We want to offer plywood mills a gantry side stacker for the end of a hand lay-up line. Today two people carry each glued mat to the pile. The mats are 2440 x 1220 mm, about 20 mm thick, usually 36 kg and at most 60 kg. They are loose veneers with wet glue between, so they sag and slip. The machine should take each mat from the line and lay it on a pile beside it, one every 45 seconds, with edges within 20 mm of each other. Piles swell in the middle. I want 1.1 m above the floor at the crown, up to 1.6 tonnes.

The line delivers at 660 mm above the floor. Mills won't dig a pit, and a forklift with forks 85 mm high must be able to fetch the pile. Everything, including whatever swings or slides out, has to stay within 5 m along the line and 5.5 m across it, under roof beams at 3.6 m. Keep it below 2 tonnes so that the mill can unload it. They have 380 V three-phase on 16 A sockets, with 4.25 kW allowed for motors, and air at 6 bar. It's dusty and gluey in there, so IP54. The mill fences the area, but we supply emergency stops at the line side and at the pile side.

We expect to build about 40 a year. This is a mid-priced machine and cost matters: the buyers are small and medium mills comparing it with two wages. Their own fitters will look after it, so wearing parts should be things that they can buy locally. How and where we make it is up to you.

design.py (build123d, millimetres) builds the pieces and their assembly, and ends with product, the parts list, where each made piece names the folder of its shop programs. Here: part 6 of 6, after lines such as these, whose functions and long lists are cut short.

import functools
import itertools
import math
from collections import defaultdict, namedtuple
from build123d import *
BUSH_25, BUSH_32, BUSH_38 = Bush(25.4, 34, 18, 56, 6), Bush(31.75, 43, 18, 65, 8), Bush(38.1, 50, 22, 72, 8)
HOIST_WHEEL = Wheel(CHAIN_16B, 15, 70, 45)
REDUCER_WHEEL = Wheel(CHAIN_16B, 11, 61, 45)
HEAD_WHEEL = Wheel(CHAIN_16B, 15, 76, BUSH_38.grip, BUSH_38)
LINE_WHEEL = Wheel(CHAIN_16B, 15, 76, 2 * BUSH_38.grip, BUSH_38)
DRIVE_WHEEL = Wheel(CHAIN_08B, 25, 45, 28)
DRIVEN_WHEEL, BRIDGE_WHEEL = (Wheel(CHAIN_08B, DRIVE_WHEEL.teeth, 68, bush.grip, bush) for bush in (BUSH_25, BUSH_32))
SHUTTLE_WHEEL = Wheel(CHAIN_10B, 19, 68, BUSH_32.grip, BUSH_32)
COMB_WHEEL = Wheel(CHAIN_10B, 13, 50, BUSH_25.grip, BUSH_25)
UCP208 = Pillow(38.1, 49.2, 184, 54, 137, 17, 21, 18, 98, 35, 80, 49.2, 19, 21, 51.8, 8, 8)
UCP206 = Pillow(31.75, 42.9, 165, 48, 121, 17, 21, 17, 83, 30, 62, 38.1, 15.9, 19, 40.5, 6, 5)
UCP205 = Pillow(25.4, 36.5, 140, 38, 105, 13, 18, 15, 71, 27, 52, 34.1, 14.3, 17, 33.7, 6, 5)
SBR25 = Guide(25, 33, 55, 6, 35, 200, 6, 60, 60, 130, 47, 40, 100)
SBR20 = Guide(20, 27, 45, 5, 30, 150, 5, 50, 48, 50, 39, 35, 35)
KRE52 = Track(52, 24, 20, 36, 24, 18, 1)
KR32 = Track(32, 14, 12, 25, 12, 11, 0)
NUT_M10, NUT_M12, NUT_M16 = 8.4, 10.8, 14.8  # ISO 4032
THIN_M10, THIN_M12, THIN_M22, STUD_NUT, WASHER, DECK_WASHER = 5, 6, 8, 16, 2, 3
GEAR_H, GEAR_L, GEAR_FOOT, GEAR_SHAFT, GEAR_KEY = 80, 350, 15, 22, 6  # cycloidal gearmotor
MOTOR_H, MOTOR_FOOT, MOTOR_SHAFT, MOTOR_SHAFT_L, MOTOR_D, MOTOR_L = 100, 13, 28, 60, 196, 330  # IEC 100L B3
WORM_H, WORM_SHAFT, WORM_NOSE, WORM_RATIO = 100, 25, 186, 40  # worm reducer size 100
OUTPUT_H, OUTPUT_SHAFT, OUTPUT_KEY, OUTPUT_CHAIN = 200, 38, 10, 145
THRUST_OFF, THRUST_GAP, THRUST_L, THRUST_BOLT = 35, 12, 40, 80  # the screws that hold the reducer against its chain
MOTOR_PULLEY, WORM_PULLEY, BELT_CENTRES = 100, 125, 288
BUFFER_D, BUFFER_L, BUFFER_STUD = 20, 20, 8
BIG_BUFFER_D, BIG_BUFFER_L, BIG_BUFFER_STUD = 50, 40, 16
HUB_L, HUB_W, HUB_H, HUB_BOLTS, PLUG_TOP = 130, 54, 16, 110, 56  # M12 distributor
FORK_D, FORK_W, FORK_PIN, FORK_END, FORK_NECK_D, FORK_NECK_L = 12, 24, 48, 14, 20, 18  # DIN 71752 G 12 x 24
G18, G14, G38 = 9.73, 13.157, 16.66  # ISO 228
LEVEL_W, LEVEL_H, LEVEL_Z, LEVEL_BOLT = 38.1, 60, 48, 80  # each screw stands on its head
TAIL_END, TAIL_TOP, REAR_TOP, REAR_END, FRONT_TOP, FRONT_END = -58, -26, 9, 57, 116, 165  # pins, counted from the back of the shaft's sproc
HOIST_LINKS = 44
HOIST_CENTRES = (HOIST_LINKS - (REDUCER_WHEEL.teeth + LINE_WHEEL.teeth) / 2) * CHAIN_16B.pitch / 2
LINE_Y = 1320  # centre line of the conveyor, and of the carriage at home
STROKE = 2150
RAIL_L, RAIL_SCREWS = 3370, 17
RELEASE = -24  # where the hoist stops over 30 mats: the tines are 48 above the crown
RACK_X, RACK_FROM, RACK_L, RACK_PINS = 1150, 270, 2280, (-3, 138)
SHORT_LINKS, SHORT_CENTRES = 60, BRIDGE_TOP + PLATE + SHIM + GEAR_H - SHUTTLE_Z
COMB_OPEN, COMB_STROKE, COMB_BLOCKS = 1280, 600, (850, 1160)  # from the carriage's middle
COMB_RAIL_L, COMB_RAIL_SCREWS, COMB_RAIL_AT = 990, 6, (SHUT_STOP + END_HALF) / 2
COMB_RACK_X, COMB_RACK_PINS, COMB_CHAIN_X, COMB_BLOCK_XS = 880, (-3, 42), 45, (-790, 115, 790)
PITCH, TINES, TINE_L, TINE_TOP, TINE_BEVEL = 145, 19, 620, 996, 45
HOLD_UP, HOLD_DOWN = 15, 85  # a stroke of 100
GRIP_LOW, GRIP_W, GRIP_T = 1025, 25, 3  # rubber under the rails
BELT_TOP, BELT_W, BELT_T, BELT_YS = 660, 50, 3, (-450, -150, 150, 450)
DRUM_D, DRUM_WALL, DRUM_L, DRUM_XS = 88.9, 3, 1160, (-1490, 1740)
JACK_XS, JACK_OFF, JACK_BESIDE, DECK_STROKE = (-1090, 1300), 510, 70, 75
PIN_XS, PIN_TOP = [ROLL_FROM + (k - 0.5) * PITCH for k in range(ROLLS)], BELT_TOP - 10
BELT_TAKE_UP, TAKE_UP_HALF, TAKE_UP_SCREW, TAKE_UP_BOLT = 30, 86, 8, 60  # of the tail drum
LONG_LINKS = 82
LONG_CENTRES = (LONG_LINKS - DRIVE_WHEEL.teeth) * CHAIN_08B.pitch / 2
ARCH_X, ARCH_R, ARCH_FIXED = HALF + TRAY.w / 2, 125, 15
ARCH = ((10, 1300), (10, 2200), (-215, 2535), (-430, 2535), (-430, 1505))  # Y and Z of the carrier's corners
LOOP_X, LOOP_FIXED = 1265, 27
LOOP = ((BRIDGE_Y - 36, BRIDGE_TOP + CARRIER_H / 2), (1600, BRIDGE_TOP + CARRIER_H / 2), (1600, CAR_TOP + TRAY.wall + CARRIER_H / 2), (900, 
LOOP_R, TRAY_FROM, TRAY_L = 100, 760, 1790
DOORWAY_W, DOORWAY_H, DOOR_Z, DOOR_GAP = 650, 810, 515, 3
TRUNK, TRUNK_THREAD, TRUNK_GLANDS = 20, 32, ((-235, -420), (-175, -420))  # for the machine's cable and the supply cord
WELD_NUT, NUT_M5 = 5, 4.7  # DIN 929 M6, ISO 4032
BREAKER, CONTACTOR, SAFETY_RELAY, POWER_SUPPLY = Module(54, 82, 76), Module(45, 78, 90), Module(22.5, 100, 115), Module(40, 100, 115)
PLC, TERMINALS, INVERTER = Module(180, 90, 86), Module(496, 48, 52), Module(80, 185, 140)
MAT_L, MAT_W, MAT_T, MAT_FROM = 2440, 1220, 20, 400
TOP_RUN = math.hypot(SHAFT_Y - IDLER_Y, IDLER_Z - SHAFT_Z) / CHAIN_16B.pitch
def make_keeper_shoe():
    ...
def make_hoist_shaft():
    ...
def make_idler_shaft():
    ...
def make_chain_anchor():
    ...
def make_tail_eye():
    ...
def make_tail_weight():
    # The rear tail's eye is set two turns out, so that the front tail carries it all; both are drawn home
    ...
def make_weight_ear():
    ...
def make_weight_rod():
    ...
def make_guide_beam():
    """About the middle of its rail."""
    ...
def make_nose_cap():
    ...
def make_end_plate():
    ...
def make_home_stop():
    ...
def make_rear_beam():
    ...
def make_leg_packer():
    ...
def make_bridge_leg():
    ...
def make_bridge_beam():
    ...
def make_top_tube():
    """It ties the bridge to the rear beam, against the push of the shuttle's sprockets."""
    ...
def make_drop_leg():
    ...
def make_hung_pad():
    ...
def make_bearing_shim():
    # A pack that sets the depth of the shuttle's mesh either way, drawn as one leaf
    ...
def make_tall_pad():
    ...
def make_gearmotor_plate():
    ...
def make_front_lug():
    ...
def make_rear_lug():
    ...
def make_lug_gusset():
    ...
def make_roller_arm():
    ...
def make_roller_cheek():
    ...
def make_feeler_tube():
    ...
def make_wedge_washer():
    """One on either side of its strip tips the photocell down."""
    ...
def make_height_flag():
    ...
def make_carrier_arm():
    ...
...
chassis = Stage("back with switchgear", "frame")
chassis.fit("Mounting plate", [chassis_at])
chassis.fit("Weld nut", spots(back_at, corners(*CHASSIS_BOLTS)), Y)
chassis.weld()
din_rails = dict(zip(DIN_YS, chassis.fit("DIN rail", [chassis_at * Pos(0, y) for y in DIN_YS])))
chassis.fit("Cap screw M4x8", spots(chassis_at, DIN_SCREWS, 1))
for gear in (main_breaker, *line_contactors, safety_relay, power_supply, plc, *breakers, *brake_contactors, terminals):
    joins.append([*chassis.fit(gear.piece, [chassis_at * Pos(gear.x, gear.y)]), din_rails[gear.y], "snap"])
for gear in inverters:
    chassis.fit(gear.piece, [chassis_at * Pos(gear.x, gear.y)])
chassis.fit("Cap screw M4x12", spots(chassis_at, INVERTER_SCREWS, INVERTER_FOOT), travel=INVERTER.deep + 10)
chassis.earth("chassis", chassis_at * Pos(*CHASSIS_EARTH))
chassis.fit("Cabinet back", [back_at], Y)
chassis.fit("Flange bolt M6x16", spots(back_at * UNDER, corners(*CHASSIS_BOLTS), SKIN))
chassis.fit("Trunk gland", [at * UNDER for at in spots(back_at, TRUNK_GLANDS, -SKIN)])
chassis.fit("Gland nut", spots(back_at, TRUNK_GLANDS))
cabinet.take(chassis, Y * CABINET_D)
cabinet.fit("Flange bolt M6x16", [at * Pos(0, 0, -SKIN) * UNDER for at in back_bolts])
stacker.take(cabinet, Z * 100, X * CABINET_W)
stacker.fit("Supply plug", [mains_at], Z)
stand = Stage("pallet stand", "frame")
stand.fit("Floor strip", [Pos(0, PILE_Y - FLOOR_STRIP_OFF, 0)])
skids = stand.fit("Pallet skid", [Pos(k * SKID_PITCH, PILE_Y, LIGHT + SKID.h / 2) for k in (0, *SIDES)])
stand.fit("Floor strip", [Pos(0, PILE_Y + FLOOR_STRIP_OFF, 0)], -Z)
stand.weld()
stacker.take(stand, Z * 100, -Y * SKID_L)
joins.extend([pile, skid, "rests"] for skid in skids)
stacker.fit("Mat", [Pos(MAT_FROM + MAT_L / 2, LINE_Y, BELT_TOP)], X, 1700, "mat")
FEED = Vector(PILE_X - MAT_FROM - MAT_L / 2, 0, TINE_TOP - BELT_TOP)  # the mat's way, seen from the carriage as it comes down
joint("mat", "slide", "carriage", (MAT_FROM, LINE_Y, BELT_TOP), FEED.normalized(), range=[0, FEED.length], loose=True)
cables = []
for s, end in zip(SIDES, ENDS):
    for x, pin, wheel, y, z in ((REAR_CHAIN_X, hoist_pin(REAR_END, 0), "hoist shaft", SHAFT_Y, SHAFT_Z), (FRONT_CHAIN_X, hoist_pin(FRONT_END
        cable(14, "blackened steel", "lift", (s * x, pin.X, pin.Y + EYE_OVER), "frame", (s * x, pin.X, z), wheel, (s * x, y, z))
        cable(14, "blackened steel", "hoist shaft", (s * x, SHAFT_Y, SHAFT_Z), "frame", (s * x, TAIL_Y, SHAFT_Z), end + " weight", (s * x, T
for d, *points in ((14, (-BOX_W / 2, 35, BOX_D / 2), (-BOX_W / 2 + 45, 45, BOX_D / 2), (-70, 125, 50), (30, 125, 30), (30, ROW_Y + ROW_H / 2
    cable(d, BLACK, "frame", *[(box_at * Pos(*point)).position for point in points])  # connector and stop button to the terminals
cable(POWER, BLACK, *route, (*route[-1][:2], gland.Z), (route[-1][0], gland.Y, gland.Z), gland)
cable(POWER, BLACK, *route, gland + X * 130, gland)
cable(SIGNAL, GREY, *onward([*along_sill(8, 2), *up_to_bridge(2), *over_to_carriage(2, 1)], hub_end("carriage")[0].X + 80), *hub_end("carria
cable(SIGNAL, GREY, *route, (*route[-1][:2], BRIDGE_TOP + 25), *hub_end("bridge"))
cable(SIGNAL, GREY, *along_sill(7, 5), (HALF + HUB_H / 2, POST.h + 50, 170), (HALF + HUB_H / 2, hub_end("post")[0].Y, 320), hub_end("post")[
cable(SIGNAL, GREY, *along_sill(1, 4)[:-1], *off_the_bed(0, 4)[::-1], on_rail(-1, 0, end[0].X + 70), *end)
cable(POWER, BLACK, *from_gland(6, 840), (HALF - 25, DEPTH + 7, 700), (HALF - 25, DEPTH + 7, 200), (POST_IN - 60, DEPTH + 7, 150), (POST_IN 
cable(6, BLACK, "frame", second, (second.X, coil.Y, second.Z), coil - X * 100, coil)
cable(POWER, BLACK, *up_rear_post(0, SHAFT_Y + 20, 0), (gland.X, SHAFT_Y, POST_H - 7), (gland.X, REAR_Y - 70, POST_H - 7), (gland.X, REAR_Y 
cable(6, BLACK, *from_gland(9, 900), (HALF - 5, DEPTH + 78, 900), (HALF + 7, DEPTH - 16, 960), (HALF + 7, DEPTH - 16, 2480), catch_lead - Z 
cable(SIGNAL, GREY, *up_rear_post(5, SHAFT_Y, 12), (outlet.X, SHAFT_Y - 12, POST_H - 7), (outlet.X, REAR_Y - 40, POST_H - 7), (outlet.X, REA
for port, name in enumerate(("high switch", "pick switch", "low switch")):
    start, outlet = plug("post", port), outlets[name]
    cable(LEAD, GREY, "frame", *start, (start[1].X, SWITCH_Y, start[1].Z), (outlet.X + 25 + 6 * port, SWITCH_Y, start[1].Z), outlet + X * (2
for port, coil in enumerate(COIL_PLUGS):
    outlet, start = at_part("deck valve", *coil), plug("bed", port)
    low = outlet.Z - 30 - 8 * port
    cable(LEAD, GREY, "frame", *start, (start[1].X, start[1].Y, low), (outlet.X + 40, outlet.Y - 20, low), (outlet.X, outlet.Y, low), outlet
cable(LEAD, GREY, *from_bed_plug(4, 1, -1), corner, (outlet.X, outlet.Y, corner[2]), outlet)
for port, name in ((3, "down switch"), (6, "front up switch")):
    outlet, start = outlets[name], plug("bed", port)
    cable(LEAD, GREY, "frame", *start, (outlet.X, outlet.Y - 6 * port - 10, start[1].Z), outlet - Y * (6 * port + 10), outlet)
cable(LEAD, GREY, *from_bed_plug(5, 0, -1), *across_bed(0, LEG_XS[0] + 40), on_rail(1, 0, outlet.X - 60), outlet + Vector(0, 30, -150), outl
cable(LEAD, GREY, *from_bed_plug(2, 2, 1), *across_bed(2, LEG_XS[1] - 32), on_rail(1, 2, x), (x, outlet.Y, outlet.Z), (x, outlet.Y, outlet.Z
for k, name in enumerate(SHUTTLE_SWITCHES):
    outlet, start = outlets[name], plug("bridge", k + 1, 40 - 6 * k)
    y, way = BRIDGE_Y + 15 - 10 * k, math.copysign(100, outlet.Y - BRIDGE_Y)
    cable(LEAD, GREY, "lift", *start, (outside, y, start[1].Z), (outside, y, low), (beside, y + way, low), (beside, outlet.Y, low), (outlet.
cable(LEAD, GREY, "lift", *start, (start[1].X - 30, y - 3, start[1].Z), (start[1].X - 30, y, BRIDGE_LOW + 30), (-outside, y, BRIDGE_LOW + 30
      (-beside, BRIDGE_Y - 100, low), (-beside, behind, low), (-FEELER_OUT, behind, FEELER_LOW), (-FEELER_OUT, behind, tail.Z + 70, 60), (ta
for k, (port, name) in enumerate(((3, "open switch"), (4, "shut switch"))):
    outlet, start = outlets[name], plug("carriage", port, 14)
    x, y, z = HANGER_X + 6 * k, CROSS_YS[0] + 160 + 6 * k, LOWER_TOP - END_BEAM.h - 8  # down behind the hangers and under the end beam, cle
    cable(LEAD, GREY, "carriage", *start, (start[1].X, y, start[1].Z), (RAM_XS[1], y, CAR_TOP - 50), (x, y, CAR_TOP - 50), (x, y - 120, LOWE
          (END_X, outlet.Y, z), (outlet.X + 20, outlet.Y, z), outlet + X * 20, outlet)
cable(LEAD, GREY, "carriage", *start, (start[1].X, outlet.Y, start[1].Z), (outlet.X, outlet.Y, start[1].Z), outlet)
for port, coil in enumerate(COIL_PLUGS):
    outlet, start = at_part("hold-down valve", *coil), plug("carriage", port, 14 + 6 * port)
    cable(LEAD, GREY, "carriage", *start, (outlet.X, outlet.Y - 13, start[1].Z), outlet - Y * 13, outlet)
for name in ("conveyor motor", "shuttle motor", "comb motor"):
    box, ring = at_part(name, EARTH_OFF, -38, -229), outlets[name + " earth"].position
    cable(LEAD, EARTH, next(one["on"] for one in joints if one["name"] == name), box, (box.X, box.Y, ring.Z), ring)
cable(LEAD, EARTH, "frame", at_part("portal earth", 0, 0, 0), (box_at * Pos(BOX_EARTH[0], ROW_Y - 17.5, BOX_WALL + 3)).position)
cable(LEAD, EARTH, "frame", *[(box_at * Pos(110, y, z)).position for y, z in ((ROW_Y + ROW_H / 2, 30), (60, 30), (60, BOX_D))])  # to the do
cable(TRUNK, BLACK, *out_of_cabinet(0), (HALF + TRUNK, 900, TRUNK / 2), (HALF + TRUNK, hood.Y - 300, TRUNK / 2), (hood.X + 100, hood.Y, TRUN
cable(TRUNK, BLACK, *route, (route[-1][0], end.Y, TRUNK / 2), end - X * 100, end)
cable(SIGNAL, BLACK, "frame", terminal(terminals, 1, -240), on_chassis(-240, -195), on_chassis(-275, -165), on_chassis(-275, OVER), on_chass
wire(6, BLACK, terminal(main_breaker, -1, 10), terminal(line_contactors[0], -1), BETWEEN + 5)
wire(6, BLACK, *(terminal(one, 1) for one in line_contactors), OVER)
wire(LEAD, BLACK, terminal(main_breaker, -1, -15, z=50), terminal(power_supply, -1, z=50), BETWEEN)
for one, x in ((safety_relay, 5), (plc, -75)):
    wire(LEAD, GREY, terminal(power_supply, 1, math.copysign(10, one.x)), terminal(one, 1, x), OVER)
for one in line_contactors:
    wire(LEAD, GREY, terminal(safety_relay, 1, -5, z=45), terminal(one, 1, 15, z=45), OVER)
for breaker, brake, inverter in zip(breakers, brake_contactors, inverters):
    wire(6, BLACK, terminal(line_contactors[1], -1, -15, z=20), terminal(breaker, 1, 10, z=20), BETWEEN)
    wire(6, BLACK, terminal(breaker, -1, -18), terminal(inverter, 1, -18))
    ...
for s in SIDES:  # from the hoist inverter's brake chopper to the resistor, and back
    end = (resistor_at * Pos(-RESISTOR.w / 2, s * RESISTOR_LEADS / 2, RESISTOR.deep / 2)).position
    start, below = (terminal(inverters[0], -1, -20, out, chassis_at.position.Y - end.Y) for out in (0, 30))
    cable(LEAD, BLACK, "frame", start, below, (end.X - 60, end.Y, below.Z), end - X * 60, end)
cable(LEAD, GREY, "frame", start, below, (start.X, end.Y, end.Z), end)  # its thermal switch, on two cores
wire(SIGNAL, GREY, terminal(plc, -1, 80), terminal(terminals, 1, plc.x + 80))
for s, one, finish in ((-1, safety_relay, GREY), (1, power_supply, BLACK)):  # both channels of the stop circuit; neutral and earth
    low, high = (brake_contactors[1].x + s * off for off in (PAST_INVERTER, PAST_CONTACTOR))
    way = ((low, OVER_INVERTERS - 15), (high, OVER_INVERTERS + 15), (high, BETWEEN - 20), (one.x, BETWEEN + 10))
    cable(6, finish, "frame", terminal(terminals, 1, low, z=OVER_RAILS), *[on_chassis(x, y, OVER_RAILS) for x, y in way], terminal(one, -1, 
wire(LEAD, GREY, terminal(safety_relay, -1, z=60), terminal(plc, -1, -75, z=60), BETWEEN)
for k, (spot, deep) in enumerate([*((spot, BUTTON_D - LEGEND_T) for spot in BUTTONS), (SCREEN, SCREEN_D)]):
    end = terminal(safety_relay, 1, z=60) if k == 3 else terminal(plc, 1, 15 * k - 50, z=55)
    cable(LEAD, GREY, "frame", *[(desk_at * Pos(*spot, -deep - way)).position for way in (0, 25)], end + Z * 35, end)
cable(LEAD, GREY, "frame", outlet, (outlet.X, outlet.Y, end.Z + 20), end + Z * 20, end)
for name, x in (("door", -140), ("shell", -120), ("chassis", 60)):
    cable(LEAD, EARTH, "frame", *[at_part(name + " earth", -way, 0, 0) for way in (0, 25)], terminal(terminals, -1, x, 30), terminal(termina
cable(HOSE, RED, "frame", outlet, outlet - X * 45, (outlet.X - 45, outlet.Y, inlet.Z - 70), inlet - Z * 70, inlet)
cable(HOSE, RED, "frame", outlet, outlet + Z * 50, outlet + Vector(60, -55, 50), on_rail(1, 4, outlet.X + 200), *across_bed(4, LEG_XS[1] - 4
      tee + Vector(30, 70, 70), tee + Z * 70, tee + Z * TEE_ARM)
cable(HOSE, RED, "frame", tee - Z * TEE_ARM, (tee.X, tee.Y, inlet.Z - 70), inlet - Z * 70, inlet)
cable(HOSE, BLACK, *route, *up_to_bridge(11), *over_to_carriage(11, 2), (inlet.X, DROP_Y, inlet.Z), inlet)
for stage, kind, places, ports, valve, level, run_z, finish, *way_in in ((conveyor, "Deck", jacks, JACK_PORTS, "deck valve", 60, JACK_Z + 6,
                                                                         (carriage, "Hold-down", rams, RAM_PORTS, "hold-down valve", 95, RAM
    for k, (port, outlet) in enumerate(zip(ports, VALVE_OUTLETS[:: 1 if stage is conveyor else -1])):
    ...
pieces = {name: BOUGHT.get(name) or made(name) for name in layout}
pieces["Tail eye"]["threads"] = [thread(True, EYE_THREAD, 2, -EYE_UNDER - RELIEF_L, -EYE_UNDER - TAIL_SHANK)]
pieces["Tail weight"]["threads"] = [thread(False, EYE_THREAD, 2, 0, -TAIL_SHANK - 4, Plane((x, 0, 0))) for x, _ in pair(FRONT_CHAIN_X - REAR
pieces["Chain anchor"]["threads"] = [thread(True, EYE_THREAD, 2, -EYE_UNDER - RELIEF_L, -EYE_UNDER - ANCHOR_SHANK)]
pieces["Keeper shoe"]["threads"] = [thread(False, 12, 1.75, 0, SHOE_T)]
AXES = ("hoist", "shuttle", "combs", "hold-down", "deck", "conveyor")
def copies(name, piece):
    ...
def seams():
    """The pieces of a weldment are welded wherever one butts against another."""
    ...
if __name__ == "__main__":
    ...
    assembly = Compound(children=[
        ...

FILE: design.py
        *copies("Motor bearer", make_motor_bearer()),  # Motor bearer
        *copies("Lower cross beam", make_lower_cross_beam()),  # Lower cross beam
        *copies("End beam", make_end_beam()),  # End beam
        *copies("End beam cap", make_end_beam_cap()),  # End beam cap
        *copies("Shut stop", make_shut_stop()),  # Shut stop
        *copies("Comb shaft pad", make_tall_pad()),  # Comb shaft pad
        *copies("Comb motor plate", make_gearmotor_plate()),  # Comb motor plate
        *copies("Roller stand", make_roller_stand()),  # Roller stand
        *copies("Ram lug", make_ram_lug()),  # Ram lug
        *copies("Hanger", make_hanger()),  # Hanger
        *copies("Upper cross beam", make_upper_cross_beam()),  # Upper cross beam
        *copies("Block shoe", make_block_shoe()),  # Block shoe
        *copies("Shuttle flag", make_shuttle_flag()),  # Shuttle flag
        *copies("Striker", make_striker()),  # Striker
        *copies("Rack stay", make_rack_stay()),  # Rack stay
        *copies("Tail stay", make_tail_stay()),  # Tail stay
        *copies("Rack tube", make_rack_tube()),  # Rack tube
        *copies("Carrier tray", make_carrier_tray()),  # Carrier tray
        *copies("Valve seat", make_valve_seat()),  # Valve seat
        *copies("Comb switch bracket", make_sensor_bracket()),  # Comb switch bracket
        *copies("Hold-down rail", make_hold_down_rail()),  # Hold-down rail
        *copies("Hold-down rung", make_hold_down_rung()),  # Hold-down rung
        *copies("Fork lug", make_fork_lug()),  # Fork lug
        *copies("Slotted fork lug", make_slotted_fork_lug()),  # Slotted fork lug
        *copies("Finger pad", make_finger_pad()),  # Finger pad
        *copies("Edge finger", make_edge_finger()),  # Edge finger
        *copies("Push rod", make_push_rod()),  # Push rod
        *copies("Comb top rail", make_comb_top_rail()),  # Comb top rail
        *copies("Slider", make_slider()),  # Slider
        *copies("Comb flag", make_comb_flag()),  # Comb flag

        *copies("Comb upright", make_comb_upright()),  # Comb upright
        *copies("Tine rail", make_tine_rail()),  # Tine rail
        *copies("Tine", make_tine()),  # Tine
        *copies("Lower rack bar", make_lower_rack_bar()),  # Lower rack bar
        *copies("Comb shaft", make_comb_shaft()),  # Comb shaft
        *copies("Rack riser", make_rack_riser()),  # Rack riser
        *copies("Upper rack bar", make_upper_rack_bar()),  # Upper rack bar
        *copies("Rear beam", make_rear_beam()),  # Rear beam
        *copies("Guide beam", make_guide_beam()),  # Guide beam
        *copies("Nose cap", make_nose_cap()),  # Nose cap
        *copies("Home stop", make_home_stop()),  # Home stop
        *copies("Out stop", make_home_stop()),  # Out stop
        *copies("Leg packer", make_leg_packer()),  # Leg packer
        *copies("Bridge leg", make_bridge_leg()),  # Bridge leg
        *copies("Bridge beam", make_bridge_beam()),  # Bridge beam
        *copies("Drop leg", make_drop_leg()),  # Drop leg
        *copies("Top tube", make_top_tube()),  # Top tube
        *copies("Hung pad", make_hung_pad()),  # Hung pad
        *copies("Bearing shim", make_bearing_shim()),  # Bearing shim
        *copies("Front lug", make_front_lug()),  # Front lug
        *copies("Rear lug", make_rear_lug()),  # Rear lug
        *copies("Lug gusset", make_lug_gusset()),  # Lug gusset
        *copies("Roller arm", make_roller_arm()),  # Roller arm
        *copies("Roller cheek", make_roller_cheek()),  # Roller cheek
        *copies("Feeler tube", make_feeler_tube()),  # Feeler tube
        *copies("Wedge washer", make_wedge_washer()),  # Wedge washer
        *copies("Height flag", make_height_flag()),  # Height flag
        *copies("Carrier arm", make_carrier_arm()),  # Carrier arm
        *copies("Shuttle shaft", make_shuttle_shaft()),  # Shuttle shaft
        *copies("End plate", make_end_plate()),  # End plate
        *copies("Keeper shoe", make_keeper_shoe()),  # Keeper shoe
        *copies("Hoist shaft", make_hoist_shaft()),  # Hoist shaft
        *copies("Idler shaft", make_idler_shaft()),  # Idler shaft
        *copies("Tail weight", make_tail_weight()),  # Tail weight
        *copies("Weight ear", make_weight_ear()),  # Weight ear
        *copies("Tail eye", make_tail_eye()),  # Tail eye
        *copies("Weight rod", make_weight_rod()),  # Weight rod
        *copies("Chain anchor", make_chain_anchor()),  # Chain anchor
        *copies("Pallet skid", make_pallet_skid()),  # Pallet skid
        *copies("Floor strip", make_floor_strip()),  # Floor strip
        *copies("Cabinet shell", make_cabinet_shell()),  # Cabinet shell
        *copies("Cabinet rebate", make_cabinet_rebate()),  # Cabinet rebate
        *copies("Cabinet left side", make_cabinet_left_side()),  # Cabinet left side
        *copies("Cabinet right side", make_cabinet_right_side()),  # Cabinet right side
        *copies("Cabinet foot", make_cabinet_foot()),  # Cabinet foot
        *copies("Cabinet door", make_cabinet_door()),  # Cabinet door
        *copies("Cabinet back", make_cabinet_back()),  # Cabinet back
        *copies("Mounting plate", make_mounting_plate()),  # Mounting plate
        *copies("Nut M16", make_nut(16, 24, NUT_M16)),  # Nut M16
        *copies("Levelling screw", make_hex_bolt(16, LEVEL_BOLT)),  # Levelling screw
        *copies("Nut M10", make_nut(10, 16, NUT_M10)),  # Nut M10
        *copies("Take-up screw", make_hex_bolt(10, TAKE_UP_BOLT)),  # Take-up screw
        *copies("Photocell", make_sensor()),  # Photocell
        *copies("Sensor nut", make_nut(12, 18, THIN_M12)),  # Sensor nut
        *copies("Proximity switch", make_sensor()),  # Proximity switch
        *copies("Distributor", make_distributor()),  # Distributor
        *copies("Cap screw M4x20", make_cap_screw(4, 20)),  # Cap screw M4x20
        *copies("Sensor plug", make_plug(PLUG_TOP - HUB_H)),  # Sensor plug
        *copies("Socket cap", make_plug(5)),  # Socket cap
        *copies("Valve", make_valve(2)),  # Valve
        *copies("Dump valve", make_valve(1)),  # Dump valve
        *copies("Cap screw M4x30", make_cap_screw(4, 30)),  # Cap screw M4x30
        *copies("Valve tee", make_push_in_tee(G14)),  # Valve tee
        *copies("Push-in fitting", make_push_in_fitting()),  # Push-in fitting
        *copies("Regulator", make_regulator()),  # Regulator
        *copies("Hold-down regulator", make_regulator()),  # Hold-down regulator
        *copies("Cap screw M4x12", make_cap_screw(4, 12)),  # Cap screw M4x12
        *copies("Deck cylinder", make_deck_cylinder()),  # Deck cylinder
        *copies("Deck cylinder rod", make_deck_cylinder_rod()),  # Deck cylinder rod
        *copies("Flange bolt M8x20", make_flange_bolt(8, 20)),  # Flange bolt M8x20
        *copies("Deck nut", make_nut(16, 24, NUT_M16)),  # Deck nut
        *copies("Deck washer", make_washer(17, 30, DECK_WASHER)),  # Deck washer
        *copies("Roller axle", make_roller_axle()),  # Roller axle
        *copies("Roller shell", make_roller_shell()),  # Roller shell
        *copies("Small pillow block", make_pillow_block(UCP205)),  # Small pillow block
        *copies("Small inner ring", make_inner_ring(UCP205)),  # Small inner ring
        *copies("Set screw M6", make_set_screw(6)),  # Set screw M6
        *copies("Driven sprocket", make_sprocket(DRIVEN_WHEEL)),  # Driven sprocket
        *copies("Clamp bush 25", make_clamp_bush(BUSH_25)),  # Clamp bush 25
        *copies("Flange bolt M10x30", make_flange_bolt(10, 30)),  # Flange bolt M10x30
        *copies("Conveyor belt", make_conveyor_belt()),  # Conveyor belt
        *copies("Travel gearmotor", make_gearmotor_case()),  # Travel gearmotor
        *copies("Travel gearmotor shaft", make_gearmotor_shaft()),  # Travel gearmotor shaft
        *copies("Gearmotor sprocket", make_sprocket(DRIVE_WHEEL, GEAR_SHAFT, GEAR_KEY)),  # Gearmotor sprocket
        *copies("Flange bolt M10x40", make_flange_bolt(10, 40)),  # Flange bolt M10x40
        *copies("Lock nut M10", make_lock_nut(10, 16, NUT_M10)),  # Lock nut M10
        *copies("Earth lug", make_earth_lug()),  # Earth lug
        *copies("Cap screw M5x8", make_cap_screw(5, 8)),  # Cap screw M5x8
        *copies("Drum chain", make_drive_chain(DRIVE_WHEEL, DRIVEN_WHEEL, LONG_LINKS, LONG_CENTRES)),  # Drum chain
        *copies("Shuttle rack", make_chain_rack(*RACK_PINS)),  # Shuttle rack
        *copies("Buffer", make_buffer(BUFFER_D, BUFFER_L, 6, BUFFER_STUD)),  # Buffer
        *copies("Hold-down cylinder", make_hold_down_cylinder()),  # Hold-down cylinder
        *copies("Hold-down cylinder rod", make_hold_down_cylinder_rod()),  # Hold-down cylinder rod
        *copies("Thin nut M22", make_nut(22, 30, THIN_M22)),  # Thin nut M22
        *copies("Reed switch", make_reed_switch()),  # Reed switch
        *copies("Switch clip", make_switch_clip()),  # Switch clip
        *copies("Grommet", make_grommet()),  # Grommet
        *copies("Rod lock nut", make_nut(10, 16, THIN_M10)),  # Rod lock nut
        *copies("Fork", make_fork()),  # Fork
        *copies("Fork bolt", make_hex_bolt(FORK_D, 40)),  # Fork bolt
        *copies("Flange bolt M8x12", make_flange_bolt(8, 12)),  # Flange bolt M8x12
        *copies("Grip strip", make_grip_strip()),  # Grip strip
        *copies("Rack roller", make_roller_ring(KR32)),  # Rack roller
        *copies("Rack roller stud", make_roller_stud(KR32)),  # Rack roller stud
        *copies("Rack roller nut", make_nut(12, 18, NUT_M12)),  # Rack roller nut
        *copies("Comb rail", make_round_rail(SBR20, COMB_RAIL_L, COMB_RAIL_SCREWS)),  # Comb rail
        *copies("Comb block", make_bush_block(SBR20)),  # Comb block
        *copies("Cap screw M5x12", make_cap_screw(5, 12)),  # Cap screw M5x12
        *copies("Comb rack", make_chain_rack(*COMB_RACK_PINS)),  # Comb rack
        *copies("Flange bolt M6x16", make_flange_bolt(6, 16)),  # Flange bolt M6x16
        *copies("Comb pillow block", make_pillow_block(UCP205)),  # Comb pillow block
        *copies("Comb sprocket", make_sprocket(COMB_WHEEL)),  # Comb sprocket
        *copies("Comb gearmotor", make_gearmotor_case()),  # Comb gearmotor
        *copies("Comb gearmotor shaft", make_gearmotor_shaft()),  # Comb gearmotor shaft
        *copies("Short chain", make_drive_chain(DRIVE_WHEEL, DRIVEN_WHEEL, SHORT_LINKS, SHORT_CENTRES)),  # Short chain
        *copies("Post roller", make_roller_ring(KRE52)),  # Post roller
        *copies("Post roller stud", make_roller_stud(KRE52)),  # Post roller stud
        *copies("Post roller nut", make_nut(20, 30, STUD_NUT)),  # Post roller nut
        *copies("Shuttle rail", make_round_rail(SBR25, RAIL_L, RAIL_SCREWS)),  # Shuttle rail
        *copies("Cap screw M6x12", make_cap_screw(6, 12)),  # Cap screw M6x12
        *copies("Shuttle block", make_bush_block(SBR25)),  # Shuttle block
        *copies("Flange bolt M6x20", make_flange_bolt(6, 20)),  # Flange bolt M6x20
        *copies("Shuttle sprocket", make_sprocket(SHUTTLE_WHEEL)),  # Shuttle sprocket
        *copies("Bridge sprocket", make_sprocket(BRIDGE_WHEEL)),  # Bridge sprocket
        *copies("Clamp bush 32", make_clamp_bush(BUSH_32)),  # Clamp bush 32
        *copies("Shuttle pillow block", make_pillow_block(UCP206)),  # Shuttle pillow block
        *copies("Shuttle inner ring", make_inner_ring(UCP206)),  # Shuttle inner ring
        *copies("Flange bolt M12x35", make_flange_bolt(12, 35)),  # Flange bolt M12x35
        *copies("Shuttle buffer", make_buffer(BIG_BUFFER_D, BIG_BUFFER_L, 10, BIG_BUFFER_STUD)),  # Shuttle buffer
        *copies("Flange bolt M10x25", make_flange_bolt(10, 25)),  # Flange bolt M10x25
        *copies("Nut M12", make_nut(12, 18, NUT_M12)),  # Nut M12
        *copies("Keeper rod", make_keeper_rod()),  # Keeper rod
        *copies("Encoder reader", make_encoder_reader()),  # Encoder reader
        *copies("Line sprocket", make_sprocket(LINE_WHEEL)),  # Line sprocket
        *copies("Clamp bush 38", make_clamp_bush(BUSH_38)),  # Clamp bush 38
        *copies("Large pillow block", make_pillow_block(UCP208)),  # Large pillow block
        *copies("Large inner ring", make_inner_ring(UCP208)),  # Large inner ring
        *copies("Set screw M8", make_set_screw(8)),  # Set screw M8
        *copies("Encoder ring", make_encoder_ring()),  # Encoder ring
        *copies("Hoist sprocket", make_sprocket(HEAD_WHEEL)),  # Hoist sprocket
        *copies("Flange bolt M12x30", make_flange_bolt(12, 30)),  # Flange bolt M12x30
        *copies("Reducer case", make_reducer_case()),  # Reducer case
        *copies("Reducer worm", make_reducer_worm()),  # Reducer worm
        *copies("Reducer wheel", make_reducer_wheel()),  # Reducer wheel
        *copies("Worm brake", make_worm_brake()),  # Worm brake
        *copies("Catch brake", make_catch_brake()),  # Catch brake
        *copies("Catch brake hub", make_catch_brake_hub()),  # Catch brake hub
        *copies("Flange bolt M12x55", make_flange_bolt(12, 55)),  # Flange bolt M12x55
        *copies("Lock nut M12", make_lock_nut(12, 18, NUT_M12)),  # Lock nut M12
        *copies("Thrust screw", make_hex_bolt(16, THRUST_BOLT)),  # Thrust screw
        *copies("Reducer sprocket", make_sprocket(REDUCER_WHEEL, OUTPUT_SHAFT, OUTPUT_KEY)),  # Reducer sprocket
        *copies("Hoist motor housing", make_hoist_motor_housing()),  # Hoist motor housing
        *copies("Hoist motor rotor", make_hoist_motor_rotor()),  # Hoist motor rotor
        *copies("Hoist motor cowl", make_hoist_motor_cowl()),  # Hoist motor cowl
        *copies("Washer", make_washer(10.5, 20, WASHER)),  # Washer
        *copies("Motor pulley", make_pulley(MOTOR_PULLEY, MOTOR_SHAFT)),  # Motor pulley
        *copies("Worm pulley", make_pulley(WORM_PULLEY, WORM_SHAFT)),  # Worm pulley
        *copies("V-belt", make_v_belt()),  # V-belt
        *copies("Reducer chain", make_drive_chain(REDUCER_WHEEL, LINE_WHEEL, HOIST_LINKS, HOIST_CENTRES)),  # Reducer chain
        *copies("Idler key", make_idler_key()),  # Idler key
        *copies("Idler sprocket", make_sprocket(HOIST_WHEEL, UCP208.bore, OUTPUT_KEY)),  # Idler sprocket
        *copies("Rear chain fall", make_hoist_chain(REAR_TOP, REAR_END)),  # Rear chain fall
        *copies("Rear chain run", make_hoist_chain(TAIL_TOP, REAR_TOP)),  # Rear chain run
        *copies("Chain tail", make_hoist_chain(TAIL_END, TAIL_TOP)),  # Chain tail
        *copies("Front chain fall", make_hoist_chain(FRONT_TOP, FRONT_END, TOP_RUN)),  # Front chain fall
        *copies("Front chain run", make_hoist_chain(TAIL_TOP, FRONT_TOP, TOP_RUN)),  # Front chain run
        *copies("Terminal box", make_terminal_box()),  # Terminal box
        *copies("Terminal row", make_terminal_row()),  # Terminal row
        *copies("Gland", make_gland()),  # Gland
        *copies("Connector", make_connector()),  # Connector
        *copies("Box door", make_box_door()),  # Box door
        *copies("Stop button", make_stop_button()),  # Stop button
        *copies("Arch carrier strand", make_cable_carrier(ARCH, ARCH_R, 0, ARCH_FIXED)),  # Arch carrier strand
        *copies("Arch carrier bend", make_cable_carrier(ARCH, ARCH_R, ARCH_FIXED, None)),  # Arch carrier bend
        *copies("Loop carrier bend", make_cable_carrier(LOOP, LOOP_R, 0, LOOP_FIXED)),  # Loop carrier bend
        *copies("Loop carrier strand", make_cable_carrier(LOOP, LOOP_R, LOOP_FIXED, None)),  # Loop carrier strand
        *copies("Cap screw M4x8", make_cap_screw(4, 8)),  # Cap screw M4x8
        *copies("Weld nut", make_nut(6, 11, WELD_NUT)),  # Weld nut
        *copies("Earth stud", make_earth_stud()),  # Earth stud
        *copies("Nut M5", make_nut(5, 8, NUT_M5)),  # Nut M5
        *copies("Door seal", make_door_seal()),  # Door seal
        *copies("Door handle", make_door_handle()),  # Door handle
        *copies("Door tongue", make_door_tongue()),  # Door tongue
        *copies("Pivot washer", make_washer(6.4, 12, DOOR_GAP)),  # Pivot washer
        *copies("Filter fan", make_vent(60, 7)),  # Filter fan
        *copies("Outlet filter", make_vent(20)),  # Outlet filter
        *copies("Touch panel", make_touch_panel()),  # Touch panel
        *copies("Legend holder", make_legend_holder()),  # Legend holder
        *copies("Push button", make_push_button()),  # Push button
        *copies("Selector", make_selector()),  # Selector
        *copies("Green lamp", make_lamp()),  # Green lamp
        *copies("Red lamp", make_lamp()),  # Red lamp
        *copies("Yellow lamp", make_lamp()),  # Yellow lamp
        *copies("DIN rail", make_din_rail()),  # DIN rail
        *copies("Main breaker", make_module(BREAKER)),  # Main breaker
        *copies("Motor breaker", make_module(BREAKER)),  # Motor breaker
        *copies("Contactor", make_module(CONTACTOR)),  # Contactor
        *copies("Safety relay", make_module(SAFETY_RELAY)),  # Safety relay
        *copies("Power supply", make_module(POWER_SUPPLY)),  # Power supply
        *copies("Controller", make_module(PLC)),  # Controller
        *copies("Cabinet terminals", make_module(TERMINALS)),  # Cabinet terminals
        *copies("Hoist inverter", make_inverter()),  # Hoist inverter
        *copies("Travel inverter", make_inverter()),  # Travel inverter
        *copies("Braking resistor", make_braking_resistor()),  # Braking resistor
        *copies("Trunk gland", make_trunk_gland()),  # Trunk gland
        *copies("Gland nut", make_nut(TRUNK_THREAD, 41, 7)),  # Gland nut
        *copies("Supply plug", make_supply_plug()),  # Supply plug
        *copies("Pile", make_pile()),  # Pile
        *copies("Mat", make_mat()),  # Mat
        *copies("Deck tee", make_push_in_tee(G38)),  # Deck tee
        *copies("Hold-down tee", make_push_in_tee(G18)),  # Hold-down tee
    ])

    product = {
        "name": "Plywood veneer gantry stacker",
        "yearly": 40,
        "pieces": pieces,

        "bodies": dict(bodies),
        "joins": [*seams(), *joins],
        "joints": sorted(joints, key=lambda one: AXES.index(one["name"]) if one["name"] in AXES else len(AXES)),
        "stops": stops,
        "couples": couples,  # each train is listed from its axis back to its motor; the power runs the other way
        "drives": drives,
        "tools": [{"on": f"Tine-{TINES // 2 + 1}", "at": [0, LINE_Y - COMB_OPEN + TINE_L / 2, TINE_TOP], "payload_kg": 60}],
        # Supply rails, all from the floor cabinet, through its trunk cable and the terminal box's connector:
        #   380 V three-phase, 16 A: plug, main breaker, two line contactors, then four inverters, each behind its own breaker. Hoist motor 5.0 A, shuttle motor 2.0 A, comb motor 1.6 A,
        #     conveyor motor 2.0 A, each on a black 7 x 1.5 mm2 cable (three phases, earth, two cores from its brake contactor).
        #     The worm brake's cores run on from the hoist motor's box. It also falls in when the encoder's count leaves the set speed.
        #     The catch brake on the hoist shaft is fed from the same brake contactor, through the terminal box, so both fall in together.
        #     The sinking head feeds the hoist inverter's link, 700 V DC: its chopper passes 2.8 A to the braking resistor, on two 1.5 mm2 silicone leads.
        #     The resistor's thermal switch lies in the stop circuit, and so drops the line contactors.
        #   Earth: portal, conveyor, lift frame and carriage each have a screw of their own on a bare spot; the box's door has a strap.
        #     The cabinet's shell and door have a stud each, its mounting plate a screw; the braking resistor's case is screwed to a bare spot of the shell.
        #   220 V for the 24 V supply: one phase from the main breaker, neutral and earth from the terminals.
        #   24 V DC, fused at 4 A: a grey multicore, up to 10 x 0.5 mm2, to each distributor, and one to the encoder (counter input).
        #     Post: low, pick and high switch (inputs). Bridge: slow and stop switch for home and out.
        #     Bed, deck down switch, two deck up switches (inputs), two deck valve coils and the dump valve, 0.2 A each (outputs).
        #     Carriage: open, shut and reed switch (inputs), two hold-down valve coils, 0.2 A each (outputs).
        #     Cabinet: controller, touch panel, three buttons and a selector (inputs), three lamps and four brake contactors (outputs), filter fan.
        #     Each position is a made switch, so a broken lead halts the cycle.
        #   Stop buttons: the one on the box, and the one on the cabinet's desk beside the pile, in two channels to the safety relay.
        #     The box's button and the resistor's thermal switch reach it from the terminals on four cores of their own, not through the controller.
        #     It cuts the inverters and lets the brakes fall in; the valves close, which halts the cylinders where they are, and the dump valve vents the feed.
        #   Air, 6 bar, at the regulator's open fitting: dump valve, then the deck's valve and, at 2 bar, the hold-down's; a ring main for each side of the pistons.
        # Cables and hoses are tied to the tubes and to the carriers' end links; the ties aren't drawn
        "cables": cables,
        "beside": [cabinet.copies[0], stand.copies[0]],  # the cabinet and the pallet stand are free on the floor
        "order": stacker.steps,
        "show": [
            {"move": {"conveyor": math.degrees(-FEED.X / (DRUM_D / 2 + BELT_T)), "mat": FEED.length, "hoist": -FEED.Z, "hold-down": -HOLD_UP}, "seconds": 1.6},
            {"move": {"deck": DECK_STROKE, "hoist": PIN_TOP + DECK_STROKE - TINE_TOP}, "seconds": 0.5},
            {"move": {"combs": COMB_STROKE}, "seconds": 0.9},
            {"move": {"deck": 0, "hoist": 70, "hold-down": GRIP_LOW - TINE_TOP - MAT_T}, "seconds": 0.7},
            {"move": {"shuttle": -STROKE}, "seconds": 1.8},
            {"move": {"hoist": RELEASE}, "seconds": 0.4},
            {"move": {"combs": 0}, "seconds": 0.9},
            {"move": {"hoist": -87}, "seconds": 0.2},
        ],
        "carries": [{"on": [f"Tine-{k + 1}" for k in range(2 * TINES)], "newtons": 1200}],  # the heaviest mat, and the hold-down on it
        "spec": {"grams": 1540000, "volts": 380, "watts": 4250, "ip": 54},
    }
